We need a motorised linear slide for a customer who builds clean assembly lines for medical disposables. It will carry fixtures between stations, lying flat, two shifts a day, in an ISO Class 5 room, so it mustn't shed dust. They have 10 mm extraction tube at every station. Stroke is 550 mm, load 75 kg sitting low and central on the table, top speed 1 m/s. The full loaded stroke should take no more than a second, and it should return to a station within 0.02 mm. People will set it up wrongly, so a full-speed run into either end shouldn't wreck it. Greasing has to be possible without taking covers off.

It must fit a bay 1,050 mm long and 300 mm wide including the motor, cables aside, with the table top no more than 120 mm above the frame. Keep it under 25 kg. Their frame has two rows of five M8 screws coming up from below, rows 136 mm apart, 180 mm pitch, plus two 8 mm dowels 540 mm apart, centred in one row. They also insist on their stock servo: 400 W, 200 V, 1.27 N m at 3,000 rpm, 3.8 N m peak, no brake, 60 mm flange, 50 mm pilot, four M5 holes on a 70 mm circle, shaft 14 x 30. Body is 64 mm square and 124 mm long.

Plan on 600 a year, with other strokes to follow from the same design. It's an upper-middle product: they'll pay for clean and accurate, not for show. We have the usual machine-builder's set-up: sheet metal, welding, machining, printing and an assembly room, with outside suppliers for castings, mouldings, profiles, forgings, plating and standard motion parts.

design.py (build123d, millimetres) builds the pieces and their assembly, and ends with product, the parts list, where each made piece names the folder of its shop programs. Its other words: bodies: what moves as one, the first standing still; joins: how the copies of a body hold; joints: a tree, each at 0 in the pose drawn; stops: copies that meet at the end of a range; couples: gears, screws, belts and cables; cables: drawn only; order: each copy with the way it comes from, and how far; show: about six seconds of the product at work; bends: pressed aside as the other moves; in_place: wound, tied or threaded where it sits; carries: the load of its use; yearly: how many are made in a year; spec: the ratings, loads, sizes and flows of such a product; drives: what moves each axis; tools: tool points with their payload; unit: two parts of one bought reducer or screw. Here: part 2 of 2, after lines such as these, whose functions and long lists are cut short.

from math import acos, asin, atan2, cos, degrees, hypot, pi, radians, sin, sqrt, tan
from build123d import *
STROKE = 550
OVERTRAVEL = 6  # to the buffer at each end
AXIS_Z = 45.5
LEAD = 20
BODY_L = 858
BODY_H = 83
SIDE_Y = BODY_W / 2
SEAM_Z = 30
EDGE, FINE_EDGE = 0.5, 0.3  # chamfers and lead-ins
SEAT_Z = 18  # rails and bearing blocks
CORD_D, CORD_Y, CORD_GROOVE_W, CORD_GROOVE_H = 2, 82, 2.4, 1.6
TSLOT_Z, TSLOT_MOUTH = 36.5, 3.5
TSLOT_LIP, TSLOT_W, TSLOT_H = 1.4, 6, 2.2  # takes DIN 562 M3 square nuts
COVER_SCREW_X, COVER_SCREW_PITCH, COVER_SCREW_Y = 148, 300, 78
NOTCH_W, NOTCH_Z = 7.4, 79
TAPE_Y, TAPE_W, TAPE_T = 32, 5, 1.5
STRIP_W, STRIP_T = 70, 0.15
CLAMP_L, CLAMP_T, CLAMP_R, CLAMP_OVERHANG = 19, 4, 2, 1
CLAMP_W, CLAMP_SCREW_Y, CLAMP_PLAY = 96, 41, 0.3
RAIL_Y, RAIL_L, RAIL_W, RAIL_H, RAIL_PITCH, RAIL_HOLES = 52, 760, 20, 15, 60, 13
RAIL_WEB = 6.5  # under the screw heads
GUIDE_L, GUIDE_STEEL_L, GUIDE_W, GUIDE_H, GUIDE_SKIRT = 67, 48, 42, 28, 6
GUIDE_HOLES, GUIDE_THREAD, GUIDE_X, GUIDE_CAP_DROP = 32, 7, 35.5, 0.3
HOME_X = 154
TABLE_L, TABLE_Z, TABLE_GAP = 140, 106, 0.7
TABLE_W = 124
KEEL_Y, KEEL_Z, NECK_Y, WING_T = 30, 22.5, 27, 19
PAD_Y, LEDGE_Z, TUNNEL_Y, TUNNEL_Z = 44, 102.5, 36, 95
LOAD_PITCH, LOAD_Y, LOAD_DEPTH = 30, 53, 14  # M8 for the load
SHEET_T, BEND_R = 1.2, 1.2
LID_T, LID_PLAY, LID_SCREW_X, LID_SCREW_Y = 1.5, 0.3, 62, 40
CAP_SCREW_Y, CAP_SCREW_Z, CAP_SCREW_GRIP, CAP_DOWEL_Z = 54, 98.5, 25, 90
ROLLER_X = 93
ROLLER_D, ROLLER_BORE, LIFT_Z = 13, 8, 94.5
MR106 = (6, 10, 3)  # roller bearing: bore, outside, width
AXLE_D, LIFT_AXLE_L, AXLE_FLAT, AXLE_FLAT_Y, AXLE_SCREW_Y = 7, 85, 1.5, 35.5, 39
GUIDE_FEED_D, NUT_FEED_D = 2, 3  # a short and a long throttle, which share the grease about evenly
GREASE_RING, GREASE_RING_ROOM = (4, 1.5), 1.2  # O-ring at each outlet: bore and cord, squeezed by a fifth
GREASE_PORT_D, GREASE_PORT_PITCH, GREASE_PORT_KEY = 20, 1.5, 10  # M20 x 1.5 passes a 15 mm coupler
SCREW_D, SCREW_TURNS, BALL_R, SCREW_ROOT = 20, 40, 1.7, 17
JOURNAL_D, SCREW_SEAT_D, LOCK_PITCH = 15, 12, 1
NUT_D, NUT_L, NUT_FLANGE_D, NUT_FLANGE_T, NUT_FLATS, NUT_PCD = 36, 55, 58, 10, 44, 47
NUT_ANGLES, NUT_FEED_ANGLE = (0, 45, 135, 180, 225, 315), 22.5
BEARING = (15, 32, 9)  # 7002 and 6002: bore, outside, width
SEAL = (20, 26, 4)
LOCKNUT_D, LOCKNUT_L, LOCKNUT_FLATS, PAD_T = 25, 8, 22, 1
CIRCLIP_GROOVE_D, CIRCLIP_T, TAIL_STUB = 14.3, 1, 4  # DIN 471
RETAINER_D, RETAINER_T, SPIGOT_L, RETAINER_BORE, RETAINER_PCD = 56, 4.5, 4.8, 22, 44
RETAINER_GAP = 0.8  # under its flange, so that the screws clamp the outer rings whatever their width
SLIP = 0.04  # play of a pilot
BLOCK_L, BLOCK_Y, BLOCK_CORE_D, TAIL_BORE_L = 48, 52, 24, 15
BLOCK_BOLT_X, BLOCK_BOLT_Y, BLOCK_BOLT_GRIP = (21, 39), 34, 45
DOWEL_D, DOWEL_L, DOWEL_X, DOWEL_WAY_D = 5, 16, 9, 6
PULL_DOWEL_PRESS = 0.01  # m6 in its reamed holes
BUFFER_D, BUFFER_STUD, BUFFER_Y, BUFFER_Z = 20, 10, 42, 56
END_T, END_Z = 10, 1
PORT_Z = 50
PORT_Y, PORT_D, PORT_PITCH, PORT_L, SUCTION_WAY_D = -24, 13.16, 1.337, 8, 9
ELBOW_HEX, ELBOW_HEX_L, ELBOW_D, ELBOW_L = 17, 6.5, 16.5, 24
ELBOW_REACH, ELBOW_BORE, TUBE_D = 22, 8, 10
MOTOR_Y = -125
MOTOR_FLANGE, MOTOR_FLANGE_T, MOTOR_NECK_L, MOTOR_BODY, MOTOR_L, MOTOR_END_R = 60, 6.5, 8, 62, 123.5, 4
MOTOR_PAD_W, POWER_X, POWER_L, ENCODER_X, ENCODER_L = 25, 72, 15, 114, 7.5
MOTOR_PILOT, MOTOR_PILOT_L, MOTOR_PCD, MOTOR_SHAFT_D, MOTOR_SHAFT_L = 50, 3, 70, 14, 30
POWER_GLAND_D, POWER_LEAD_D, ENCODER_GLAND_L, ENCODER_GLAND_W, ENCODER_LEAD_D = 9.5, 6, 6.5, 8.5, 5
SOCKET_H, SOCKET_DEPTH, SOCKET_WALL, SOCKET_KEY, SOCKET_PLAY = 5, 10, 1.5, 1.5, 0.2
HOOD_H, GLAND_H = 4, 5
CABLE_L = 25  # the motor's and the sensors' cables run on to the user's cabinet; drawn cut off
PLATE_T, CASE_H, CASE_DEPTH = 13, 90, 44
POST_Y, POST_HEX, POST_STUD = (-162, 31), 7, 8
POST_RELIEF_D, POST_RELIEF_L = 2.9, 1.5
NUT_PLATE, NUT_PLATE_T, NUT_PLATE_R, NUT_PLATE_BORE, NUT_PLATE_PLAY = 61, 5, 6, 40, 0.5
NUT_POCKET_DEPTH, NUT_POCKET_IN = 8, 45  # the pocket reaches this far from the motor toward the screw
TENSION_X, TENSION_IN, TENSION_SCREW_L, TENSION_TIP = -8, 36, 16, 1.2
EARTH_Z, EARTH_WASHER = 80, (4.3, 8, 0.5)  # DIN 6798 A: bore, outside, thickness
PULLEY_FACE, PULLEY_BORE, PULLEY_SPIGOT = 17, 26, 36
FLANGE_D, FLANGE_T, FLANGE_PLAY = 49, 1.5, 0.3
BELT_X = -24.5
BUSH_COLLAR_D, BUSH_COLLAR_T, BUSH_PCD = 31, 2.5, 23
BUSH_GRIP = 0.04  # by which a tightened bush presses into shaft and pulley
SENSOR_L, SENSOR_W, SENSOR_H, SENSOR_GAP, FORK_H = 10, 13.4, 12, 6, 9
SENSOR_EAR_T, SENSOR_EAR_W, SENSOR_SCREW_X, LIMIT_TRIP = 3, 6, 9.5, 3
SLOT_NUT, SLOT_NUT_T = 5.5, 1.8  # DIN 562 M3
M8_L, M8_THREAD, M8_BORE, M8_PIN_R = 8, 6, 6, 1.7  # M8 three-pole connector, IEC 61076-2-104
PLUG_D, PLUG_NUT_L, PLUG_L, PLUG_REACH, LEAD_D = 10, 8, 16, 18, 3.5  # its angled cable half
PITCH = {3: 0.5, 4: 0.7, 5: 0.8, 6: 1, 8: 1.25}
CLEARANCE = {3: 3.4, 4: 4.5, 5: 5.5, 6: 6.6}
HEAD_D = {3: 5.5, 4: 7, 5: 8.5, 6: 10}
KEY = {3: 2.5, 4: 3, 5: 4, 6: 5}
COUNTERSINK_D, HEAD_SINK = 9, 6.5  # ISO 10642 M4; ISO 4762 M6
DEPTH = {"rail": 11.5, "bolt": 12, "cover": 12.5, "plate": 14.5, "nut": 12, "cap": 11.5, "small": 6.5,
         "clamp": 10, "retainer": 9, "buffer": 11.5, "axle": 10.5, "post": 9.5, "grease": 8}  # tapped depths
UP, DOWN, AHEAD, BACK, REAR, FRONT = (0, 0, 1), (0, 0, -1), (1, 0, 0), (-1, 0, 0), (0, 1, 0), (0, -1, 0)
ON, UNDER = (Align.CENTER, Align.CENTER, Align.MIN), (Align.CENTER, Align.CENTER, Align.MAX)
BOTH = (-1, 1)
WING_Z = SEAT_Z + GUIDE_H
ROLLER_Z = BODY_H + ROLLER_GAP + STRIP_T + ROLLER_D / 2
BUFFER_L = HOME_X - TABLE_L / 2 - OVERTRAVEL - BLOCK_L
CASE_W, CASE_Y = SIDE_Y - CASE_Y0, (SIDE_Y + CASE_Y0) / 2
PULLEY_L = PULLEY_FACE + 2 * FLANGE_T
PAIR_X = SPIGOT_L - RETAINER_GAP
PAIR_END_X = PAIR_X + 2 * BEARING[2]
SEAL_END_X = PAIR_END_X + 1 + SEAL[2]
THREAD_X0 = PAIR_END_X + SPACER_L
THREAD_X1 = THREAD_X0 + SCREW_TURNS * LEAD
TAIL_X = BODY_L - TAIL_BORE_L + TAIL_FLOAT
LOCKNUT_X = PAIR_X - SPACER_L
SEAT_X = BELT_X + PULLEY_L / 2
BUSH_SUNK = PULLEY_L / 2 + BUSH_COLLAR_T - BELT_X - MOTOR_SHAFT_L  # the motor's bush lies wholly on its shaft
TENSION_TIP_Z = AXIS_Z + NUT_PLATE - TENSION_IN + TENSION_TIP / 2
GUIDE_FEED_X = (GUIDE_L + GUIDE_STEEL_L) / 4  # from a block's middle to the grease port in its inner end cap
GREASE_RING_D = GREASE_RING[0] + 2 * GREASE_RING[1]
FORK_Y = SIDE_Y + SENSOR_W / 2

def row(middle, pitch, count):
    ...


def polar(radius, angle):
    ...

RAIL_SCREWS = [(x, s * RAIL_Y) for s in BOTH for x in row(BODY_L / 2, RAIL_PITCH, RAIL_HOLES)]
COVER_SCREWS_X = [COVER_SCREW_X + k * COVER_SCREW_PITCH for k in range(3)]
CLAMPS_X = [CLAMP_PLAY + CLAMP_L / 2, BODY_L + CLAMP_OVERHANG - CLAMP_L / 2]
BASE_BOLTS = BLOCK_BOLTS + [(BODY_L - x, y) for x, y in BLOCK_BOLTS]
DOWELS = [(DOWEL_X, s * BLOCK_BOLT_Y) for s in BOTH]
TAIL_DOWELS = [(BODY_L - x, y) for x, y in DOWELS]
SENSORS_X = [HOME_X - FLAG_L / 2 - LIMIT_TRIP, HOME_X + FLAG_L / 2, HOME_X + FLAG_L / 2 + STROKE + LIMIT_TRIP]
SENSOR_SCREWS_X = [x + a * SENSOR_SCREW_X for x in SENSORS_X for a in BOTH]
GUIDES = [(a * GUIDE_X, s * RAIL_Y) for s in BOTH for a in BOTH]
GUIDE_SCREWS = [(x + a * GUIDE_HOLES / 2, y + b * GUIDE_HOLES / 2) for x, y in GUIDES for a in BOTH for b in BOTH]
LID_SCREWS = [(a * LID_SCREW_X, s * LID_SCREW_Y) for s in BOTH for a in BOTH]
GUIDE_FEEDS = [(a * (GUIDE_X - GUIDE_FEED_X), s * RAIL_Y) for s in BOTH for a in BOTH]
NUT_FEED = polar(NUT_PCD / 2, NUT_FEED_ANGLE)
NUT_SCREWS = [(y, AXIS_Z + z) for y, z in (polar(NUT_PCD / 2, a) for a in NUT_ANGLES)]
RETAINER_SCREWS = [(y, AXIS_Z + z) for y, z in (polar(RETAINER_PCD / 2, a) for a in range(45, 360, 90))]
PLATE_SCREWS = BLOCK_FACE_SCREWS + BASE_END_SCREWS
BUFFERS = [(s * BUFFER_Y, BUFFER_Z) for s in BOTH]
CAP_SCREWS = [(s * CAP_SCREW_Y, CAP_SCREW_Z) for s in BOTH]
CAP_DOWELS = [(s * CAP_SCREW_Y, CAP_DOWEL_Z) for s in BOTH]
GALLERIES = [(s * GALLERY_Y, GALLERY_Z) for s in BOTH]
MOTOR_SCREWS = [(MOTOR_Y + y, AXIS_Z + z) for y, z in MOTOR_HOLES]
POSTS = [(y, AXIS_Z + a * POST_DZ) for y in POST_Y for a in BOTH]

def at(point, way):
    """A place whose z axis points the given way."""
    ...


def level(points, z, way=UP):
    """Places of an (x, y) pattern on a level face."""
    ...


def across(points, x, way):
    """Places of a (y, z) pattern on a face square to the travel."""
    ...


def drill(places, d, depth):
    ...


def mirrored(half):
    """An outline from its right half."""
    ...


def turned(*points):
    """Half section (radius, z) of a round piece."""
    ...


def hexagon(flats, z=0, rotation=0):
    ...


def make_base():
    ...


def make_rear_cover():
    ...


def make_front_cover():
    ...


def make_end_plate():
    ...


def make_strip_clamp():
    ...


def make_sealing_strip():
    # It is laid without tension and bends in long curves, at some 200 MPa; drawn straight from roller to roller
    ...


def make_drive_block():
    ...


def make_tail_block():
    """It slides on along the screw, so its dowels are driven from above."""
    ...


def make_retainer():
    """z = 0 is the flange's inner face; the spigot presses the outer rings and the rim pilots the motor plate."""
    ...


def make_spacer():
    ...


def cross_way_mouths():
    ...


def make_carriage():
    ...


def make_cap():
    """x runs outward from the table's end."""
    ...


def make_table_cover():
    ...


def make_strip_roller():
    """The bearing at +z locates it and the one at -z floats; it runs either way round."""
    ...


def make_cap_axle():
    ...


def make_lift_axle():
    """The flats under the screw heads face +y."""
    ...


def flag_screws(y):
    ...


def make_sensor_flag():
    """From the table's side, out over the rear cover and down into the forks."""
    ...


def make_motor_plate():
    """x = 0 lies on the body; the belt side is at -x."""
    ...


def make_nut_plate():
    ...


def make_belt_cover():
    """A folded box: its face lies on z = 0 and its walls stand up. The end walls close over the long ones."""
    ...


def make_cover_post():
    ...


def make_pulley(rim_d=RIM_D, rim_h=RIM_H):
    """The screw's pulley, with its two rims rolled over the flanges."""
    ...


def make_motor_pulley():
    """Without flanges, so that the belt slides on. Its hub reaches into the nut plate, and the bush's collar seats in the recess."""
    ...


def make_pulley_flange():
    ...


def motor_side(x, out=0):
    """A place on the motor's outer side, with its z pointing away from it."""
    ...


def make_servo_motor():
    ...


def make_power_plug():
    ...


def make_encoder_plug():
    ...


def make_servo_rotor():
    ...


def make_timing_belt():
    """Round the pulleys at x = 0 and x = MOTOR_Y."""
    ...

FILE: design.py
def make_locking_bush(shaft):
    """Slit taper sleeves that four screws wedge between shaft and pulley; drawn tightened."""
    top, bore, rim = PULLEY_L / 2, (shaft - BUSH_GRIP) / 2, (PULLEY_BORE + BUSH_GRIP) / 2
    with BuildPart() as bush:
        revolve(turned((bore, -top), (rim - EDGE, -top), (rim, EDGE - top), (rim, top), (BUSH_COLLAR_D / 2, top),
                       (BUSH_COLLAR_D / 2, top + BUSH_COLLAR_T), (bore, top + BUSH_COLLAR_T)), Axis.Z)
        Box(BUSH_COLLAR_D, 0.8, 2 * PULLEY_L, align=(Align.MIN, Align.CENTER, Align.CENTER), mode=Mode.SUBTRACT)
        with BuildSketch(Plane.XY.offset(top + BUSH_COLLAR_T)):
            with PolarLocations(BUSH_PCD / 2, 4, 45):
                Circle(HEAD_D[3] / 2)
                RegularPolygon(KEY[3] / 2, 6, major_radius=False, mode=Mode.SUBTRACT)
        extrude(amount=3)
    return bush.part


def make_ball_screw():
    """Along z, as x runs in the slide. Two starts, right-handed."""
    journal, stub = JOURNAL_D / 2, SCREW_SEAT_D / 2
    tip, clip = SEAT_X - PULLEY_L - BUSH_COLLAR_T, TAIL_X + BEARING[2]
    with BuildPart() as groove:
        with BuildLine():
            turn = Helix(LEAD, LEAD, SCREW_ROOT / 2 + BALL_R)
        with BuildSketch(Plane.XZ):
            with Locations((SCREW_ROOT / 2 + BALL_R, 0)):
                Circle(BALL_R)
        sweep(path=turn, is_frenet=True)
    with BuildPart() as one_lead:
        Cylinder(SCREW_D / 2, LEAD, align=ON, rotation=(0, 0, 90))
        for k in range(-2, 3):
            with Locations((0, 0, k * LEAD / 2 - LEAD / 4)):
                add(groove.part, mode=Mode.SUBTRACT)
    with BuildPart() as screw:
        with Locations(*[(0, 0, THREAD_X0 + k * LEAD) for k in range(SCREW_TURNS)]):
            add(one_lead.part)
        revolve(turned((0, tip), (stub - EDGE, tip), (stub, tip + EDGE), (stub, SEAT_X), (journal, SEAT_X), (journal, THREAD_X0), (0, THREAD_X0)), Axis.Z)
        revolve(turned((0, THREAD_X1), (SCREW_D / 2 - 0.2, THREAD_X1), (SCREW_D / 2 - 0.2, TAIL_X), (journal, TAIL_X), (journal, clip),
                       (CIRCLIP_GROOVE_D / 2, clip), (CIRCLIP_GROOVE_D / 2, clip + CIRCLIP_T + 0.1),
                       (journal, clip + CIRCLIP_T + 0.1), (journal, clip + TAIL_STUB - EDGE), (journal - EDGE, clip + TAIL_STUB), (0, clip + TAIL_STUB)), Axis.Z)
    return screw.part


def make_ball_nut():
    """The flange stands on z = 0, and takes its grease through that face."""
    body, end = (NUT_D - SLIP) / 2, NUT_FLANGE_T - NUT_L
    with BuildPart() as nut:
        with BuildSketch():
            Circle(NUT_FLANGE_D / 2)
            Rectangle(NUT_FLANGE_D + 1, NUT_FLATS, mode=Mode.INTERSECT)
            with Locations(*[polar(NUT_PCD / 2, a) for a in NUT_ANGLES]):
                Circle(CLEARANCE[6] / 2, mode=Mode.SUBTRACT)
        extrude(amount=NUT_FLANGE_T)
        revolve(turned((0, 0), (0, end), (body - 1, end), (body, end + 1), (body, 0)), Axis.Z)
        Hole(SCREW_D / 2 + 0.05)
        drill(level([NUT_FEED], 0, DOWN), NUT_FEED_D, NUT_FLANGE_T / 2)
        drill([at((*NUT_FEED, NUT_FLANGE_T / 2), (*NUT_FEED, 0))], GUIDE_FEED_D, NUT_PCD / 2)
    return nut.part


def make_locknut():
    with BuildPart() as nut:
        with BuildSketch():
            Circle(LOCKNUT_D / 2)
            Rectangle(LOCKNUT_FLATS, LOCKNUT_D + 1, mode=Mode.INTERSECT)
            Circle(JOURNAL_D / 2, mode=Mode.SUBTRACT)
        extrude(amount=LOCKNUT_L)
        drill([at((0, LOCKNUT_D / 2, LOCKNUT_L / 2), REAR)], 4, LOCKNUT_D / 2)
    return nut.part


def make_ring(bore, outside, width):
    with BuildPart() as ring:
        Cylinder(outside / 2, width, align=ON)
        if bore:
            Hole(bore / 2)
    return ring.part


def make_bearing_rings(bore, outside, width):
    land = bore + 0.32 * (outside - bore)
    rings = []
    for small, large, seated in ((bore, land, 0), (land + 0.6, outside, -1)):
        with BuildPart() as ring:
            add(make_ring(small, large, width))
            chamfer(ring.edges().filter_by(GeomType.CIRCLE).group_by(SortBy.RADIUS)[seated], min(FINE_EDGE, width / 20))
        rings.append(ring.part)
    return rings


def make_shaft_seal():
    lip, rim, width = SEAL[0] / 2, SEAL[1] / 2, SEAL[2]
    with BuildPart() as seal:
        revolve(turned((lip + 1, 0), (rim, 0), (rim, width), (rim - 1, width), (rim - 1, 1.2), (lip + 1.4, 1.2),
                       (lip + 0.7, width - 0.6), (lip, width - 0.6), (lip, width - 1.2)), Axis.Z)
    return seal.part


def make_circlip():
    with BuildPart() as clip:
        with BuildSketch():
            with Locations((-0.4, 0)):
                Circle(JOURNAL_D / 2 + 1.4)
            with Locations(*[(JOURNAL_D / 2 + 0.5, s * 2.6) for s in BOTH]):
                Circle(1.7)
                Circle(0.5, mode=Mode.SUBTRACT)
            Circle(CIRCLIP_GROOVE_D / 2, mode=Mode.SUBTRACT)
            Rectangle(JOURNAL_D, 2, align=(Align.MIN, Align.CENTER), mode=Mode.SUBTRACT)
        extrude(amount=CIRCLIP_T)
    return clip.part


def rail_section(play=0):
    side = RAIL_W / 2 + play
    with BuildSketch() as section:
        Polygon(*mirrored([(side - EDGE, 0), (side, EDGE), (side, 5), (side - 2, 7), (side - 2, 9.5), (side, 11.5),
                           (side, RAIL_H - 1 + play), (side - 1, RAIL_H + play)]), align=None)
    return section.sketch


def make_rail():
    holes = level([(x, 0) for x in row(0, RAIL_PITCH, RAIL_HOLES)], RAIL_H)
    with BuildPart() as rail:
        extrude(Plane.YZ * rail_section(), RAIL_L / 2, both=True)
        drill(holes, 9.5, RAIL_H - RAIL_WEB)
        drill(holes, 6, RAIL_H)
    return rail.part


def make_guide_block():
    """z = 0 is the rail's seat; the grease port is on top of the -x end cap."""
    with BuildPart() as block:
        with Locations((0, 0, GUIDE_SKIRT)):
            Box(GUIDE_STEEL_L, GUIDE_W, GUIDE_H - GUIDE_SKIRT, align=ON)
            Box(GUIDE_L, GUIDE_W - 1, GUIDE_H - GUIDE_SKIRT - GUIDE_CAP_DROP, align=ON)
        extrude(Plane.YZ * rail_section(0.04), GUIDE_L, both=True, mode=Mode.SUBTRACT)
        drill(level([(a * GUIDE_HOLES / 2, s * GUIDE_HOLES / 2) for a in BOTH for s in BOTH], GUIDE_H), 5, GUIDE_THREAD)
        port = level([(-GUIDE_FEED_X, 0)], GUIDE_H)
        drill(port, GREASE_RING_D, GREASE_RING_ROOM)
        drill(port, GUIDE_FEED_D, GUIDE_H - RAIL_H)
    return block.part


def make_grease_nipple():
    with BuildPart() as nipple:
        revolve(turned((0, -5), (3, -5), (3, 0), (2.2, 0), (2.2, 5), (3.2, 6.5), (3.2, 7.5), (2, 9), (0, 9)), Axis.Z)
        extrude(hexagon(7), 3)
    return nipple.part


def make_grease_ring():
    with BuildPart() as ring:
        Torus(sum(GREASE_RING) / 2, GREASE_RING[1] / 2)
    return ring.part


def make_port_plug():
    """Flush with the end plate; its taper thread is drawn parallel."""
    with BuildPart() as plug:
        Cylinder(GREASE_PORT_D / 2, END_T, align=UNDER)
        chamfer(plug.edges().group_by(Axis.Z)[0], GREASE_PORT_PITCH)
        extrude(hexagon(GREASE_PORT_KEY), -END_T / 2, mode=Mode.SUBTRACT)
    return plug.part


def make_buffer():
    with BuildPart() as buffer:
        Cylinder(BUFFER_D / 2, BUFFER_L, align=ON)
        fillet(buffer.edges().group_by(Axis.Z)[-1], 2)
        Cylinder(3, BUFFER_STUD, align=UNDER)
    return buffer.part


def make_suction_elbow():
    """Stands on z = 0; the tube goes in from +x."""
    branch = Plane.YZ * Pos(0, ELBOW_L - ELBOW_HEX / 2)
    with BuildPart() as elbow:
        Cylinder(PORT_D / 2, PORT_L, align=UNDER)
        extrude(hexagon(ELBOW_HEX), ELBOW_HEX_L)
        Cylinder(ELBOW_D / 2, ELBOW_L, align=ON)
        with Locations(branch):
            Cylinder(ELBOW_D / 2 - 1.5, ELBOW_REACH, align=ON)
        with Locations(branch * Pos(0, 0, ELBOW_REACH / 2)):
            Cylinder(ELBOW_HEX / 2, ELBOW_REACH / 2 - 2.5, align=ON)
        drill([branch * Pos(0, 0, ELBOW_REACH)], TUBE_D, ELBOW_REACH - 6)
        drill([branch * Pos(0, 0, ELBOW_REACH)], ELBOW_BORE - 1, ELBOW_REACH)
        drill([at((0, 0, -PORT_L), DOWN)], ELBOW_BORE, PORT_L + ELBOW_L - 4)
    return elbow.part


def connector_pins():
    """Three pins, keyed by their uneven places."""
    return [polar(M8_PIN_R, angle) for angle in (0, 90, 180)]


def make_photo_sensor():
    """The origin is the middle of its body, which the T-slot's screws pass on either side; the fork is above, the connector below."""
    back, mouth = Plane.XZ.offset(SENSOR_W / 2), -SENSOR_H / 2 - M8_L
    with BuildPart() as sensor:
        with Locations((0, 0, -SENSOR_H / 2)):
            Box(SENSOR_L, SENSOR_W, SENSOR_H + FORK_H, align=ON)
            Cylinder(4, M8_L, align=UNDER)
        with Locations((0, 0, SENSOR_H / 2)):
            Box(SENSOR_L, SENSOR_GAP, FORK_H, align=ON, mode=Mode.SUBTRACT)
        with BuildSketch(back):
            SlotCenterToCenter(2 * SENSOR_SCREW_X, SENSOR_EAR_W)
            with Locations(*[(a * SENSOR_SCREW_X, 0) for a in BOTH]):
                Circle(3.2 / 2, mode=Mode.SUBTRACT)
        extrude(amount=-SENSOR_EAR_T)
        with BuildSketch(Plane.XY.offset(mouth)):
            Circle(M8_BORE / 2)
            with Locations(*connector_pins()):
                Circle(0.5, mode=Mode.SUBTRACT)
        extrude(amount=M8_THREAD, mode=Mode.SUBTRACT)
    return sensor.part


def make_slot_nut():
    with BuildPart() as nut:
        Box(SLOT_NUT, SLOT_NUT, SLOT_NUT_T, align=UNDER)
        Hole(3 / 2)
    return nut.part


def make_serrated_washer():
    with BuildPart() as washer:
        add(make_ring(*EARTH_WASHER))
        with PolarLocations(EARTH_WASHER[1] / 2, 11):
            Box(2, 0.4, EARTH_WASHER[2], align=ON, mode=Mode.SUBTRACT)
    return washer.part


def make_sensor_plug():
    """z = 0 is the top of its coupling nut; the lead leaves toward -x."""
    with BuildPart() as plug:
        Cylinder(PLUG_D / 2, PLUG_NUT_L, align=UNDER)
        Cylinder(PLUG_D / 2 - EDGE, PLUG_L, align=UNDER)
        fillet(plug.edges().group_by(Axis.Z)[0], 1)
        with Locations(at((0, 0, (-PLUG_NUT_L - PLUG_L) / 2), BACK)):
            Cylinder(LEAD_D / 2 + 1, PLUG_REACH, align=ON)
        with BuildSketch():
            Circle(4)
            Circle((M8_BORE - SOCKET_PLAY) / 2, mode=Mode.SUBTRACT)
        extrude(amount=-M8_THREAD, mode=Mode.SUBTRACT)
        drill(level(connector_pins(), 0), 1, M8_THREAD)
    return plug.part


def make_magnetic_tape():
    with BuildPart() as tape:
        Box(BODY_L - 2 * EDGE, TAPE_W, TAPE_T, align=UNDER)
    return tape.part


def make_cap_screw(size, length):
    with BuildPart() as screw:
        Cylinder(HEAD_D[size] / 2, size, align=ON)
        chamfer(screw.edges().group_by(Axis.Z)[-1], size / 10)
        Cylinder(size / 2, length, align=UNDER)
        extrude(hexagon(KEY[size], size / 2), size, mode=Mode.SUBTRACT)
    return screw.part


def make_button_screw(size, length):
    head, high = 0.95 * size, 0.55 * size
    with BuildPart() as screw:
        with BuildSketch(Plane.XZ):
            with BuildLine():
                Polyline((0.4 * size, high), (0, high), (0, -length), (size / 2, -length), (size / 2, 0), (head, 0), (head, 0.15 * high))
                RadiusArc((head, 0.15 * high), (0.4 * size, high), -size)
            make_face()
        revolve(axis=Axis.Z)
        extrude(hexagon(KEY[size] - 0.5, 0.4 * high), high, mode=Mode.SUBTRACT)
    return screw.part


def make_countersunk_screw(length):
    head = COUNTERSINK_D / 2 - 0.02
    with BuildPart() as screw:
        revolve(turned((0, 0), (0, -length), (2, -length), (2, 2 - head), (head, 0)), Axis.Z)
        extrude(hexagon(2.5), -1.8, mode=Mode.SUBTRACT)
    return screw.part


def make_set_screw(size, length):
    with BuildPart() as screw:
        Cylinder(size / 2, length, align=UNDER)
        extrude(hexagon(size / 2), -0.4 * size, mode=Mode.SUBTRACT)
    return screw.part


def make_tension_screw():
    with BuildPart() as screw:
        add(make_set_screw(5, TENSION_SCREW_L))
        chamfer(screw.edges().group_by(Axis.Z)[0], (5 - TENSION_TIP) / 2)
    return screw.part


def make_dowel(d=DOWEL_D):
    with BuildPart() as pin:
        Cylinder(d / 2, DOWEL_L, align=ON)
        chamfer(pin.edges().filter_by(GeomType.CIRCLE), EDGE)
    return pin.part


def make_pull_dowel():
    with BuildPart() as pin:
        add(make_dowel(DOWEL_D + PULL_DOWEL_PRESS))
        drill(level([(0, 0)], DOWEL_L), 3, DEPTH["small"])
    return pin.part


def on_axis(x, y=0, way=1):
    """A place on a shaft's line, with its z along the travel (or against it) and its y upward."""
    return Plane((x, y, AXIS_Z), x_dir=(0, way, 0), z_dir=(way, 0, 0)).location


if __name__ == "__main__":
    home = Pos(HOME_X, 0, 0)
    tail = Pos(BODY_L, 0, 0) * Rot(0, 0, 180)
    cap_places = [home * Rot(0, 0, a) * Pos(TABLE_L / 2, 0, 0) for a in (180, 0)]
    guide_places = [home * Pos(x, y, SEAT_Z) * Rot(0, 0, 180 * (x < 0)) for x, y in GUIDES]
    roller_points = [(HOME_X - ROLLER_X, 0, ROLLER_Z), (HOME_X + ROLLER_X, 0, ROLLER_Z), (HOME_X, 0, LIFT_Z)]
    roller_places = [Pos(p) * Rot(90, 0, 0) for p in roller_points]
    roller_seats = [place * Pos(0, 0, z) for place in roller_places for z in (STRIP_W / 2 - MR106[2], -STRIP_W / 2)]
    pulley_places = [on_axis(BELT_X, y, -1) for y in (0, MOTOR_Y)]
    nut_place = on_axis(HOME_X + TABLE_L / 2)
    locknut_place = on_axis(LOCKNUT_X, way=-1)
    sensor_places = [Pos(x, FORK_Y, TSLOT_Z) for x in SENSORS_X]

    rail, guide, nipple, buffer = make_rail(), make_guide_block(), make_grease_nipple(), make_buffer()
    cap, roller, cap_axle, clamp = make_cap(), make_strip_roller(), make_cap_axle(), make_strip_clamp()
    flange, post, spacer, seal = make_pulley_flange(), make_cover_post(), make_spacer(), make_shaft_seal()
    sensor, slot_nut, plug = make_photo_sensor(), make_slot_nut(), make_sensor_plug()
    dowel, pull_dowel = make_dowel(), make_pull_dowel()
    grease_ring, grease_plug, port_plug = make_grease_ring(), make_set_screw(6, 6), make_port_plug()
    tape, cord = make_magnetic_tape(), make_ring(0, CORD_D, BODY_L)
    inner, outer = make_bearing_rings(*BEARING)
    small_inner, small_outer = make_bearing_rings(*MR106)
    socket = {size: make_cap_screw(*size) for size in ((3, 6), (3, 10), (4, 12), (4, 35), (4, 60), (5, 16), (5, 20), (5, 25), (6, 16), (6, 20), (6, 55))}
    button = {size: make_button_screw(*size) for size in ((3, 6), (4, 8), (4, 25))}
    countersunk = make_countersunk_screw(16)

    assembly = Compound(children=[
        Location() * make_base(),  # Base-1
        *[Pos(BODY_L / 2, s * RAIL_Y, SEAT_Z) * rail for s in BOTH],  # Rail
        *[p * socket[5, 16] for p in level(RAIL_SCREWS, SEAT_Z + RAIL_WEB)],  # Rail screw
        *[p * dowel for p in level(DOWELS, SEAT_Z - DOWEL_L / 2)],  # Dowel
        Location() * make_drive_block(),  # Drive block-1
        tail * make_tail_block(),  # Tail block-1
        *[p * pull_dowel for p in level(TAIL_DOWELS, SEAT_Z - DOWEL_L / 2)],  # Tail dowel
        *[p * socket[6, 55] for p in level(BASE_BOLTS, SEAT_Z + BLOCK_BOLT_GRIP)],  # Block bolt
        *[end * p * buffer for end in (Location(), tail) for p in across(BUFFERS, BLOCK_L, AHEAD)],  # Buffer
        *[on_axis(PAIR_X + k * BEARING[2]) * outer for k in range(2)],  # Thrust bearing outer ring
        *[on_axis(PAIR_X + k * BEARING[2]) * inner for k in range(2)],  # Thrust bearing inner ring
        on_axis(TAIL_X) * outer,  # Tail bearing outer ring-1
        on_axis(TAIL_X) * inner,  # Tail bearing inner ring-1
        on_axis(TAIL_X + BEARING[2]) * make_circlip(),  # Circlip-1
        on_axis(-RETAINER_GAP, way=-1) * make_retainer(),  # Bearing retainer-1
        *[p * socket[4, 12] for p in across(RETAINER_SCREWS, -RETAINER_GAP - RETAINER_T, BACK)],  # Retainer screw
        *[p * seal for p in (on_axis(-RETAINER_GAP - RETAINER_T), on_axis(SEAL_END_X, way=-1))],  # Shaft seal
        *[on_axis(x) * spacer for x in (LOCKNUT_X, PAIR_END_X)],  # Spacer
        on_axis(0) * make_ball_screw(),  # Ball screw-1
        locknut_place * make_locknut(),  # Locknut-1
        locknut_place * at((0, JOURNAL_D / 2, LOCKNUT_L / 2), REAR) * make_ring(0, 3.2, PAD_T),  # Thread pad-1
        locknut_place * at((0, LOCKNUT_D / 2, LOCKNUT_L / 2), REAR) * make_set_screw(4, 4),  # Set screw-1

        home * make_carriage(),  # Carriage-1
        *[p * guide for p in guide_places],  # Guide block
        *[home * p * socket[5, 25] for p in level(GUIDE_SCREWS, WING_Z + WING_T)],  # Guide screw
        nut_place * make_ball_nut(),  # Ball nut-1
        *[home * p * socket[6, 20] for p in across(NUT_SCREWS, TABLE_L / 2 + NUT_FLANGE_T, AHEAD)],  # Nut screw
        *[home * p * nipple for p in across(GALLERIES, TABLE_L / 2, AHEAD)],  # Grease nipple
        *[home * p * grease_plug for p in across(GALLERIES, -TABLE_L / 2, BACK) + cross_way_mouths()],  # Grease way plug
        *[home * p * grease_ring for p in level(GUIDE_FEEDS, WING_Z - GREASE_RING_ROOM / 2)],  # Grease ring
        nut_place * Pos(*NUT_FEED, -GREASE_RING_ROOM / 2) * grease_ring,  # Grease ring-5
        home * make_sensor_flag(),  # Sensor flag-1
        *[home * p * button[4, 8] for p in flag_screws(TABLE_W / 2 + SHEET_T)],  # Flag screw
        *[c * p * dowel for c in cap_places for p in across(CAP_DOWELS, -DOWEL_L / 2, AHEAD)],  # Cap dowel
        *[p * cap for p in cap_places],  # Carriage cap
        *[c * p * socket[4, 35] for c in cap_places for p in across(CAP_SCREWS, CAP_SCREW_GRIP, AHEAD)],  # Cap screw
        *[p * roller for p in roller_places],  # Strip roller
        *[p * small_outer for p in roller_seats],  # Roller bearing outer ring
        *[p * small_inner for p in roller_seats],  # Roller bearing inner ring
        *[p * cap_axle for p in roller_places[:2]],  # Cap axle
        *[at((x, s * TABLE_W / 2, z), (0, s, 0)) * button[4, 25] for x, _, z in roller_points[:2] for s in BOTH],  # Cap axle screw
        roller_places[2] * make_lift_axle(),  # Lift axle-1
        *[Pos(HOME_X, s * AXLE_SCREW_Y, LIFT_Z + AXLE_FLAT) * socket[3, 10] for s in BOTH],  # Lift axle screw
        home * Pos(0, 0, LEDGE_Z) * make_table_cover(),  # Table cover-1
        *[home * p * button[3, 6] for p in level(LID_SCREWS, LEDGE_Z + LID_T)],  # Table cover screw

        *[at((0, s * CORD_Y, SEAM_Z - CORD_GROOVE_H + CORD_D / 2), AHEAD) * cord for s in BOTH],  # Sealing cord
        Location() * make_front_cover(),  # Front cover-1
        Location() * make_rear_cover(),  # Rear cover-1
        *[Pos(x, s * COVER_SCREW_Y, NOTCH_Z) * socket[4, 60] for s in BOTH for x in COVER_SCREWS_X],  # Cover screw
        *[Pos(BODY_L / 2, s * TAPE_Y, BODY_H) * tape for s in BOTH],  # Magnetic tape
        Location() * make_sealing_strip(),  # Sealing strip-1
        *[Pos(x, 0, BODY_H + STRIP_T) * clamp for x in CLAMPS_X],  # Strip clamp
        *[Pos(x, s * CLAMP_SCREW_Y, BODY_H + STRIP_T + CLAMP_T) * countersunk for x in CLAMPS_X for s in BOTH],  # Clamp screw
        Pos(BODY_L, 0, 0) * make_end_plate(),  # End plate-1
        *[p * socket[6, 16] for p in across(PLATE_SCREWS, BODY_L + END_T - HEAD_SINK, AHEAD)],  # End plate screw
        Plane((BODY_L + END_T, PORT_Y, PORT_Z), x_dir=REAR, z_dir=AHEAD).location * make_suction_elbow(),  # Suction elbow-1
        *[p * port_plug for p in across(GALLERIES, BODY_L + END_T, AHEAD)],  # Grease port plug
        *[p * sensor for p in sensor_places],  # Photo sensor

        *[Pos(x, SIDE_Y - TSLOT_LIP, TSLOT_Z) * Rot(-90, 0, 0) * slot_nut for x in SENSOR_SCREWS_X],  # Slot nut
        *[at((x, SIDE_Y + SENSOR_EAR_T, TSLOT_Z), REAR) * socket[3, 6] for x in SENSOR_SCREWS_X],  # Sensor screw
        *[p * Pos(0, 0, M8_THREAD - M8_L - SENSOR_H / 2) * plug for p in sensor_places],  # Sensor plug

        Location() * make_motor_plate(),  # Motor plate-1
        *[p * socket[6, 16] for p in across(PLATE_SCREWS, HEAD_SINK - PLATE_T, BACK)],  # Motor plate screw
        at((-PLATE_T / 2, SIDE_Y, EARTH_Z), REAR) * make_serrated_washer(),  # Earth washer-1
        at((-PLATE_T / 2, SIDE_Y + EARTH_WASHER[2], EARTH_Z), REAR) * button[4, 8],  # Earth screw-1
        Pos(0, MOTOR_Y, AXIS_Z) * make_servo_motor(),  # Servo motor-1
        on_axis(0, MOTOR_Y) * make_servo_rotor(),  # Servo rotor-1
        Pos(0, MOTOR_Y, AXIS_Z) * motor_side(POWER_X, SOCKET_H) * make_power_plug(),  # Power plug-1
        Pos(0, MOTOR_Y, AXIS_Z) * motor_side(ENCODER_X, SOCKET_H) * make_encoder_plug(),  # Encoder plug-1
        on_axis(NUT_POCKET_DEPTH - NUT_PLATE_T - PLATE_T, MOTOR_Y) * make_nut_plate(),  # Motor nut plate-1
        Pos(TENSION_X, MOTOR_Y + TENSION_IN, TENSION_TIP_Z + TENSION_SCREW_L) * make_tension_screw(),  # Tension screw-1
        *[p * socket[5, 20] for p in across(MOTOR_SCREWS, MOTOR_FLANGE_T, AHEAD)],  # Motor screw
        pulley_places[0] * make_pulley(),  # Pulley-1
        *[pulley_places[0] * Pos(0, 0, a * (PULLEY_FACE + FLANGE_T) / 2) * flange for a in BOTH],  # Pulley flange
        pulley_places[1] * make_motor_pulley(),  # Motor pulley-1
        pulley_places[0] * make_locking_bush(SCREW_SEAT_D),  # Screw bush-1
        pulley_places[1] * Pos(0, 0, -BUSH_SUNK) * make_locking_bush(MOTOR_SHAFT_D),  # Motor bush-1
        on_axis(BELT_X) * make_timing_belt(),  # Timing belt-1
        *[p * post for p in across(POSTS, -PLATE_T, BACK)],  # Cover post
        on_axis(-PLATE_T - CASE_DEPTH, CASE_Y) * make_belt_cover(),  # Belt cover-1
        *[p * button[4, 8] for p in across(POSTS, -PLATE_T - CASE_DEPTH, BACK)],  # Belt cover screw
    ])


# ---------------------------------------------------------------- Product

def copies(name, first, last=None):
    """Copies 1 to first, or first to last."""
    return [f"{name}-{k}" for k in (range(first, last + 1) if last else range(1, first + 1))]


def put(names, way, travel):
    return {"put": [names] if isinstance(names, str) else names, "from": list(way), "travel": travel}


def thread(male, d, pitch, start, end):
    return {"male": male, "d": d, "pitch": pitch, "from": list(start), "to": list(end)}


def made(folder, material, finish, **more):
    return {"folder": folder, "material": material, "finish": finish, **more}


def bought(name, material, finish, grams, **more):
    return {"bought": name, "material": material, "finish": finish, "grams": grams, **more}


def roller_steps(k, axle):
    """Roller k on its axle, with one bearing pressed in from the front and one slid in from the rear."""
    return [{"put": [axle]}, put(f"Strip roller-{k}", REAR, 95),
            *[put([f"Roller bearing inner ring-{n}", f"Roller bearing outer ring-{n}"], way, 20) for n, way in ((2 * k - 1, FRONT), (2 * k, REAR))]]


def cable(d, start, way):
    """From a plug toward the user's cabinet."""
    return {"d": d, "finish": "black rubber", "through": [["frame", list(Vector(start) + Vector(way) * out), list(way)] for out in (0, CABLE_L)]}


def sensor_lead(x):
    return cable(LEAD_D, (x - PLUG_REACH, FORK_Y, TSLOT_Z + M8_THREAD - M8_L - (SENSOR_H + PLUG_NUT_L + PLUG_L) / 2), BACK)


def motor_lead(x, d):
    return cable(d, (x, MOTOR_Y - MOTOR_BODY / 2 - SOCKET_H - HOOD_H - GLAND_H, AXIS_Z), FRONT)


SATIN = "#f4f4f2 anodised aluminium"
EXTRUDED, PLATE, SHEET = "aluminium 6063-T6", "aluminium 6061-T6", "aluminium 5052-H32"
SERVO = "AC servo motor 400 W 200 V 2.8 A, 1.27 N m at 3000 rpm, 60 frame, with 17-bit encoder"
BALL_SCREW = "rolled ball screw 20 x 20 C7 with flanged nut, greased through its flange, ends machined"
THRUST, FLOATING, MINIATURE = "angular-contact ball bearing 7002, 15 x 32 x 9, of a preloaded back-to-back pair, greased for life", "sealed ball bearing 6002-2RS, 15 x 32 x 9, greased for life", "ball bearing MR106ZZ, 6 x 10 x 3"
ROLLERS = ("first cap roller", "second cap roller", "lift roller")

product = {
    "name": "Clean-room ball-screw slide, 550 mm stroke, 400 W folded motor",
    "yearly": 600,
    "pieces": {
        "Base": made("base", EXTRUDED, SATIN),
        "Front cover": made("front_cover", EXTRUDED, SATIN),
        "Rear cover": made("rear_cover", EXTRUDED, SATIN),
        "Drive block": made("drive_block", PLATE, "anodised aluminium"),
        "Tail block": made("tail_block", PLATE, "anodised aluminium"),
        "Bearing retainer": made("bearing_retainer", "steel C45", "blackened steel"),
        "Spacer": made("spacer", "steel C45", "steel"),
        "Carriage": made("carriage", EXTRUDED, SATIN),
        "Carriage cap": made("carriage_cap", PLATE, SATIN),
        "Table cover": made("table_cover", SHEET, SATIN),
        "Strip roller": made("strip_roller", "acetal (POM)", "white plastic"),
        "Cap axle": made("cap_axle", "stainless steel 303", "stainless steel"),
        "Lift axle": made("lift_axle", "stainless steel 303", "stainless steel"),
        "Sensor flag": made("sensor_flag", SHEET, "anodised aluminium"),
        "Strip clamp": made("strip_clamp", "stainless steel 304", "#f0f0ee stainless steel"),
        "End plate": made("end_plate", PLATE, SATIN),
        "Motor plate": made("motor_plate", PLATE, SATIN, threads=[thread(False, 4, PITCH[4], (-PLATE_T, y, z), (DEPTH["post"] - PLATE_T, y, z)) for y, z in POSTS]),
        "Motor nut plate": made("motor_nut_plate", "mild steel S235", "zinc steel"),
        "Pulley": made("pulley", PLATE, "anodised aluminium", set=True),
        "Motor pulley": made("motor_pulley", PLATE, "anodised aluminium"),
        "Pulley flange": made("pulley_flange", SHEET, "anodised aluminium"),
        "Cover post": made("cover_post", "free-cutting steel 11SMnPb30", "zinc steel", threads=[thread(True, 4, PITCH[4], (0, 0, -POST_RELIEF_L), (0, 0, -POST_STUD))]),
        "Belt cover": made("belt_cover", SHEET, SATIN),

        "Servo motor": bought(SERVO, "aluminium", "#141412 paint", 1000),
        "Servo rotor": bought(SERVO, "steel", "steel", 300),
        "Power plug": bought("keyed 4-pole plug of the servo's power cable, 4 x 0.75 mm2 with earth, 250 V 9 A", "PBT", "#141412 plastic", 6),
        "Encoder plug": bought("keyed 6-pole plug of the servo's screened encoder cable, 5 V", "PBT", "#141412 plastic", 3),
        "Timing belt": bought("timing belt HTD 390-5M-15", "rubber", "black rubber", 22),
        "Screw bush": bought("keyless locking bush 12 x 26, clamping sleeve, 30 N m", "steel", "steel", 75),
        "Motor bush": bought("keyless locking bush 14 x 26, clamping sleeve, 35 N m", "steel", "steel", 68),
        "Ball screw": bought(BALL_SCREW, "hardened steel", "steel", 1960, threads=[thread(True, JOURNAL_D, LOCK_PITCH, (0, 0, SEAT_X), (0, 0, LOCKNUT_X + 3))]),
        "Ball nut": bought(BALL_SCREW, "hardened steel", "steel", 360),
        "Rail": bought("linear guide profile rail 20 x 15 x 760", "hardened steel", "steel", 1520),
        "Guide block": bought("linear guide ball block, size 20, 42 x 67, greased from above", "hardened steel", "steel", 220, threads=[
            thread(False, 5, PITCH[5], (a * GUIDE_HOLES / 2, s * GUIDE_HOLES / 2, GUIDE_H), (a * GUIDE_HOLES / 2, s * GUIDE_HOLES / 2, GUIDE_H - GUIDE_THREAD)) for a in BOTH for s in BOTH]),
        "Grease nipple": bought("grease nipple M6", "steel", "zinc steel", 3, threads=[thread(True, 6, 1, (0, 0, 0), (0, 0, -5))]),
        "Grease ring": {"bought": "ORING 4x1.5"},
        "Grease way plug": bought("hexagon socket taper plug M6 x 1, 6 long", "steel", "zinc steel", 1, threads=[thread(True, 6, PITCH[6], (0, 0, 0), (0, 0, -6))]),
        "Grease port plug": bought("hexagon socket pipe plug DIN 906 M20 x 1.5", "stainless steel", "#ecece6 stainless steel", 19, threads=[
            thread(True, GREASE_PORT_D, GREASE_PORT_PITCH, (0, 0, 0), (0, 0, -END_T))]),
        "Tail dowel": bought("pull dowel DIN 7979 D 5 x 16, with M3 thread", "hardened steel", "steel", 2),
        "Tension screw": bought("cone-point set screw ISO 4027 M5 x 16", "steel", "blackened steel", 2, threads=[thread(True, 5, PITCH[5], (0, 0, 0), (0, 0, 2 - TENSION_SCREW_L))]),
        "Thrust bearing outer ring": bought(THRUST, "bearing steel", "steel", 22),
        "Thrust bearing inner ring": bought(THRUST, "bearing steel", "steel", 10),
        "Tail bearing outer ring": bought(FLOATING, "bearing steel", "steel", 22),
        "Tail bearing inner ring": bought(FLOATING, "bearing steel", "steel", 10),
        "Roller bearing outer ring": bought(MINIATURE, "bearing steel", "steel", 0.5),
        "Roller bearing inner ring": bought(MINIATURE, "bearing steel", "steel", 0.3),
        "Shaft seal": bought("shaft lip seal 20 x 26 x 4", "rubber NBR", "black rubber", 2),
        "Circlip": bought("circlip DIN 471 15 x 1", "spring steel", "blackened steel", 0.7, flexible=True),
        "Locknut": bought("bearing locknut M15 x 1", "steel", "blackened steel", 18, threads=[
            thread(False, JOURNAL_D, LOCK_PITCH, (0, 0, 0), (0, 0, LOCKNUT_L)),
            thread(False, 4, PITCH[4], (0, LOCKNUT_D / 2, LOCKNUT_L / 2), (0, JOURNAL_D / 2, LOCKNUT_L / 2))]),
        "Thread pad": bought("copper pad for an M4 set screw", "copper", "copper", 0.07),
        "Buffer": bought("urethane buffer 20 x 30, 95 Shore A, with M6 stud", "polyurethane rubber", "#c9862b rubber", 15, threads=[thread(True, 6, PITCH[6], (0, 0, 0), (0, 0, -BUFFER_STUD))]),
        "Sealing strip": bought("magnetic stainless sealing band 70 x 0.15, cut to length", "stainless spring steel", "stainless steel", 70, flexible=True),
        "Magnetic tape": bought("rubber magnet tape 5 x 1.5, self-adhesive", "magnetic rubber", "#3a3230 rubber", 23),
        "Sealing cord": bought("O-ring cord 2 mm", "rubber NBR", "black rubber", 3),
        "Suction elbow": bought("push-in elbow 1/4 to 10 mm tube", "brass and PBT", "#6c6c66 plastic", 28, threads=[thread(True, PORT_D, PORT_PITCH, (0, 0, 0), (0, 0, -PORT_L))]),
        "Photo sensor": bought("slotted photo sensor 24 V DC 15 mA, NPN, with M8 connector", "PBT", "black plastic", 6, threads=[
            thread(True, 8, 1, (0, 0, -SENSOR_H / 2), (0, 0, -SENSOR_H / 2 - M8_L))]),
        "Sensor plug": bought("angled M8 3-pole cable plug with coupling nut, 60 V 3 A", "TPU", "black plastic", 5, threads=[thread(False, 8, 1, (0, 0, 0), (0, 0, -M8_THREAD))]),
        "Slot nut": bought("square nut DIN 562 M3", "steel", "zinc steel", 0.35, threads=[thread(False, 3, PITCH[3], (0, 0, 0), (0, 0, -SLOT_NUT_T))]),
        "Earth washer": bought("serrated lock washer DIN 6798 A 4.3", "spring steel", "zinc steel", 0.12),
        "Motor screw": {"bought": "ISO4762 M5x20", "finish": "#141412 blackened steel"},
        **{name: {"bought": size, "finish": "#ecece6 stainless steel"} for name, size in {
            "Cover screw": "ISO4762 M4x60", "Table cover screw": "ISO7380 M3x6", "Cap screw": "ISO4762 M4x35", "Cap axle screw": "ISO7380 M4x25",
            "Clamp screw": "ISO10642 M4x16", "End plate screw": "ISO4762 M6x16", "Belt cover screw": "ISO7380 M4x8", "Earth screw": "ISO7380 M4x8",
            "Flag screw": "ISO7380 M4x8"}.items()},
        **{name: {"bought": size} for name, size in {
            "Rail screw": "ISO4762 M5x16", "Guide screw": "ISO4762 M5x25", "Block bolt": "ISO4762 M6x55", "Nut screw": "ISO4762 M6x20",
            "Retainer screw": "ISO4762 M4x12", "Set screw": "ISO4026 M4x4", "Dowel": "ISO2338 5x16", "Sensor screw": "ISO4762 M3x6",
            "Cap dowel": "ISO2338 5x16", "Lift axle screw": "ISO4762 M3x10",
            "Motor plate screw": "ISO4762 M6x16"}.items()},
    },
    "bodies": {
        "frame": ["Base-1"],
        "carriage": ["Carriage-1", "Ball nut-1", "Sensor flag-1", "Table cover-1", "Lift axle-1", *copies("Guide block", 4), *copies("Guide screw", 16),
                     *copies("Nut screw", 6), *copies("Grease nipple", 2), *copies("Flag screw", 2), *copies("Carriage cap", 2), *copies("Cap screw", 4),
                     *copies("Cap axle", 2), *copies("Cap axle screw", 4), *copies("Lift axle screw", 2), *copies("Table cover screw", 4),
                     *copies("Roller bearing inner ring", 6), *copies("Cap dowel", 4), *copies("Grease way plug", 7), *copies("Grease ring", 5)],
        "screw": ["Ball screw-1", "Tail bearing inner ring-1", "Circlip-1", "Locknut-1", "Thread pad-1", "Set screw-1", "Screw bush-1", "Pulley-1",
                  *copies("Thrust bearing inner ring", 2), *copies("Spacer", 2), *copies("Pulley flange", 2)],
        "rotor": ["Servo rotor-1", "Motor bush-1", "Motor pulley-1"],
        **{name: [f"Strip roller-{k}", *copies("Roller bearing outer ring", 2 * k - 1, 2 * k)] for k, name in enumerate(ROLLERS, 1)},
    },
    # Every screw goes in with medium threadlocker; the elbow, the nipples and the plugs of the grease ways with pipe sealant.
    "joins": [
        # Plain dowels (m6), seals and the tail bearing (on a j6 journal) are drawn at nominal size, without their interference
        *[[pin, "Base-1", "press"] for pin in copies("Dowel", 2)],
        *[[pin, "Base-1", "press"] for pin in copies("Tail dowel", 2)], ["Tail dowel-1", "Tail block-1", "press"],
        *[[pin, "Carriage-1", "press"] for pin in copies("Cap dowel", 4)],
        ["Shaft seal-1", "Bearing retainer-1", "press"], ["Shaft seal-2", "Drive block-1", "press"],
        ["Tail bearing inner ring-1", "Ball screw-1", "press"], ["Circlip-1", "Ball screw-1", "snap"],
        # The bushes slide on loose, and their own screws then wedge them to the press that is drawn
        ["Screw bush-1", "Ball screw-1", "press"], ["Screw bush-1", "Pulley-1", "press"],
        ["Motor bush-1", "Servo rotor-1", "press"], ["Motor bush-1", "Motor pulley-1", "press"],
        ["Power plug-1", "Servo motor-1", "snap"], ["Encoder plug-1", "Servo motor-1", "snap"],
        *[["Pulley-1", flange, "stake"] for flange in copies("Pulley flange", 2)],
        # Retaining compound fixes the inner rings, so that each roller is shut in by its two shoulders. Its second outer ring floats.
        *[[f"Roller bearing outer ring-{2 * k - 1}", f"Strip roller-{k}", "press"] for k in range(1, 4)],
        *[[f"Roller bearing inner ring-{k}", ("Cap axle-1", "Cap axle-2", "Lift axle-1")[(k - 1) // 2], "glue"] for k in range(1, 7)],
        ["Magnetic tape-1", "Front cover-1", "glue"], ["Magnetic tape-2", "Rear cover-1", "glue"],
        *[["Sealing strip-1", tape, "magnet"] for tape in copies("Magnetic tape", 2)],
    ],
    "joints": [
        # From buffer to buffer. The drive's own limits keep to the stroke; the limit sensors, 3 beyond it, stop a homing or
        # jogging run (to 100 mm/s), and the buffers a runaway.
        {"name": "travel", "type": "slide", "on": "frame", "moves": "carriage", "at": [HOME_X, 0, AXIS_Z], "axis": AHEAD, "range": [-OVERTRAVEL, STROKE + OVERTRAVEL]},
        {"name": "screw", "type": "hinge", "on": "frame", "moves": "screw", "at": [PAIR_X + BEARING[2], 0, AXIS_Z], "axis": AHEAD},
        {"name": "motor", "type": "hinge", "on": "frame", "moves": "rotor", "at": [0, MOTOR_Y, AXIS_Z], "axis": AHEAD},
        *[{"name": name, "type": "hinge", "on": "carriage", "moves": name, "at": [HOME_X + x, 0, z], "axis": REAR}
          for name, x, z in zip(ROLLERS, (-ROLLER_X, ROLLER_X, 0), (ROLLER_Z, ROLLER_Z, LIFT_Z))],
    ],
    "stops": [{"joint": "travel", "at": -OVERTRAVEL, "between": ["Carriage-1", "Buffer-1"]},
              {"joint": "travel", "at": STROKE + OVERTRAVEL, "between": ["Carriage-1", "Buffer-3"]}],
    "couples": [
        {"follows": "screw", "drive": "travel", "ratio": -360 / LEAD, "between": ["Ball screw-1", "Ball nut-1"], "unit": True},
        {"follows": "motor", "drive": "screw", "between": ["Motor pulley-1", "Pulley-1"], "belt": "Timing belt-1"},
        *[{"follows": name, "drive": "travel", "between": [f"Strip roller-{k}", "Sealing strip-1"], "friction": True} for k, name in enumerate(ROLLERS, 1)],
    ],
    "bends": [["Sealing strip-1", name] for name in ["Carriage-1", *copies("Carriage cap", 2), "Lift axle-1", *copies("Cap axle", 2), *copies("Strip roller", 3)]],
    # Thrust: 2 pi x 1.27 N m (3.8 peak) / 20 mm x 0.87 for screw and belt; 3000 rpm gives 1000 mm/s.
    "drives": [{"joint": "travel", "by": ["Servo motor-1", "Servo rotor-1"], "rated": 347, "peak": 1040, "speed": 1000, "brake": False}],
    "tools": [{"on": "Carriage-1", "at": [HOME_X, 0, TABLE_Z], "payload_kg": 75}],
    "carries": [{"on": ["Carriage-1"], "newtons": 750}],
    # Supply, all from the user's cabinet:
    #   200 V three-phase from the servo drive, 2.8 A rated and 8.4 A peak, with earth: cable 1 to the motor's power plug.
    #   5 V, 0.2 A, and serial data from the drive's encoder input: cable 2 to the motor's encoder plug.
    #   24 V DC, 45 mA, from the drive's I/O supply: cables 3 to 5, to the M8 plugs of sensor 1 (minus limit input), sensor 2
    #   (home input) and sensor 3 (plus limit input); pins 1 = 24 V, 3 = 0 V, 4 = signal. A limit conducts while its beam is clear,
    #   so a broken lead stops the axis. The stop button has the drive brake the axis and then opens its two torque-off
    #   inputs. Fuses and the motor's overload trip are in the cabinet too. There is no holding brake.
    #   Protective earth of the body: the M4 screw in the motor plate's rear edge, whose serrated washer cuts through the anodising.
    "cables": [motor_lead(POWER_X, POWER_LEAD_D), motor_lead(ENCODER_X, ENCODER_LEAD_D),
               *[sensor_lead(x) for x in SENSORS_X]],
    "order": [
        {"put": ["Base-1"]},
        put(copies("Rail", 2), UP, 40), put(copies("Rail screw", len(RAIL_SCREWS)), UP, 40),
        put(copies("Dowel", 2), UP, 40),
        {"group": "fixed end", "steps": [
            {"put": ["Drive block-1"]}, put("Shaft seal-2", BACK, 40),
            *[put([f"Thrust bearing outer ring-{k}", f"Thrust bearing inner ring-{k}"], BACK, 40) for k in (2, 1)],
            put("Bearing retainer-1", BACK, 20), put(copies("Retainer screw", 4), BACK, 20), put("Shaft seal-1", BACK, 20),
            put(copies("Buffer", 2), AHEAD, 20)]},
        put("@fixed end", UP, 40), put(copies("Block bolt", 4), UP, 90),
        put(["Guide block-1", "Guide block-3"], AHEAD, 790), put(["Guide block-2", "Guide block-4"], AHEAD, 720), put(copies("Grease ring", 4), UP, 10),
        {"group": "slider", "steps": [
            {"put": ["Carriage-1"]}, put(copies("Grease nipple", 2), AHEAD, 10), put("Grease ring-5", AHEAD, 10),
            put(copies("Grease way plug", 2), BACK, 10), put(copies("Grease way plug", 3, 4), FRONT, 10), put(copies("Grease way plug", 5, 7), REAR, 10),
            put(copies("Cap dowel", 2), BACK, 15), put(copies("Cap dowel", 3, 4), AHEAD, 15)]},
        put("@slider", UP, 90), put(copies("Guide screw", 16), UP, 80),
        {"group": "spindle", "steps": [{"put": ["Ball screw-1", "Ball nut-1"]}, put("Spacer-2", BACK, 80)]},
        put("@spindle", AHEAD, 910), put("Spacer-1", BACK, 50), put("Locknut-1", BACK, 40), put("Thread pad-1", UP, 50), put("Set screw-1", UP, 50),
        {"group": "floating end", "steps": [{"put": ["Tail block-1"]}, put(copies("Buffer", 3, 4), BACK, 20)]},
        put("@floating end", AHEAD, 90), put(copies("Tail dowel", 2), UP, 90), put(copies("Block bolt", 5, 8), UP, 90),
        put(["Tail bearing inner ring-1", "Tail bearing outer ring-1"], AHEAD, 25), put("Circlip-1", AHEAD, 15),
        # The screw now lies in both dowelled bearings, and the nut is tightened on that line, with the carriage at home.
        put(copies("Nut screw", 6), AHEAD, 30),
        put(copies("Sealing cord", 2), UP, 20),
        {"group": "front side", "steps": [{"put": ["Front cover-1"]}, put("Magnetic tape-1", UP, 10)]},
        {"group": "rear side", "steps": [{"put": ["Rear cover-1"]}, put("Magnetic tape-2", UP, 10), put(copies("Slot nut", 6), AHEAD, 760)]},
        put("@front side", FRONT, 70), put("@rear side", REAR, 70), put(copies("Cover screw", 6), UP, 90),
        # The nut plate lies on the fixture, under the motor plate. Once its screws are in, they are only ever slackened.
        {"group": "motor unit", "steps": [
            {"put": ["Motor nut plate-1"]}, put("Motor plate-1", AHEAD, 20), put(["Servo motor-1", "Servo rotor-1"], AHEAD, 50),
            put(copies("Motor screw", 4), AHEAD, 145), put("Earth washer-1", REAR, 10), put("Earth screw-1", REAR, 20)]},
        put("@motor unit", BACK, 170), put(copies("Motor plate screw", 6), BACK, 30),
        {"group": "screw pulley", "steps": [{"put": ["Pulley-1"]}, put("Pulley flange-1", AHEAD, 10), put("Pulley flange-2", BACK, 10)]},
        put("@screw pulley", BACK, 40), put("Screw bush-1", BACK, 40),  # against the screw's shoulder
        put("Motor pulley-1", BACK, 40), put("Motor bush-1", BACK, 40),  # flush with the shaft's end
        # The belt is endless, not wound: it is hooked over the screw's pulley and slid onto the motor's, which lies 2 nearer
        {"put": ["Timing belt-1"], "in_place": "wound"},
        # The tension screw drives the motor outward until the belt's span sounds at 155 Hz (90 N a side); then the motor screws are tightened.
        put("Tension screw-1", UP, 30),
        put(copies("Cover post", 4), BACK, 20), put("Belt cover-1", BACK, 60), put(copies("Belt cover screw", 4), BACK, 20),
        # The far end stays open until now, so that the screw's tail is backed while its pulley and bush go on.
        put("End plate-1", AHEAD, 20), put(copies("End plate screw", 6), AHEAD, 30), put("Suction elbow-1", AHEAD, 20),
        put(copies("Grease port plug", 2), AHEAD, 20),
        {"group": "lifter", "steps": roller_steps(3, "Lift axle-1")},
        put("@lifter", UP, 30), put(copies("Lift axle screw", 2), UP, 30),
        put("Sealing strip-1", UP, 40),
        # Each cap lies on its back while its axle is screwed into the seats; then it slides onto its dowels.
        *[step for k, way in ((1, BACK), (2, AHEAD)) for step in (
            {"group": f"roller {k}", "steps": roller_steps(k, f"Cap axle-{k}")},
            {"group": f"cap {k}", "steps": [{"put": [f"Carriage cap-{k}"]}, put(f"@roller {k}", DOWN, 25),
                                            put(f"Cap axle screw-{2 * k - 1}", FRONT, 35), put(f"Cap axle screw-{2 * k}", REAR, 35)]},
            {"put": [f"@cap {k}"], "path": [[way[0] * DOWEL_L, 0, 0], [0, 0, 30]]}, put(copies("Cap screw", 2 * k - 1, 2 * k), way, 60))],
        put("Table cover-1", UP, 20), put(copies("Table cover screw", 4), UP, 20),
        put(copies("Strip clamp", 2), UP, 20), put(copies("Clamp screw", 4), UP, 30),
        put(copies("Photo sensor", 3), REAR, 20), put(copies("Sensor screw", 6), REAR, 20), put(copies("Sensor plug", 3), DOWN, 8),
        put("Sensor flag-1", UP, 65), put(copies("Flag screw", 2), REAR, 40),
        put(["Power plug-1", "Encoder plug-1"], FRONT, 15),
    ],
    "show": [{"move": {"travel": STROKE}, "seconds": 1.8}, {"move": {"travel": 370}, "seconds": 1},
             {"move": {"travel": 185}, "seconds": 1}, {"move": {"travel": 460}, "seconds": 1}, {"move": {"travel": 0}, "seconds": 1.6}],
    "spec": {
        "grams": 20000,
        "size": [951, None, TABLE_Z], "volts": 200, "watts": 400,
        "loads": [{"on": "Carriage-1", "newtons": 1040, "way": AHEAD, "at": [HOME_X, LOAD_Y, TABLE_Z]}],
    },
}
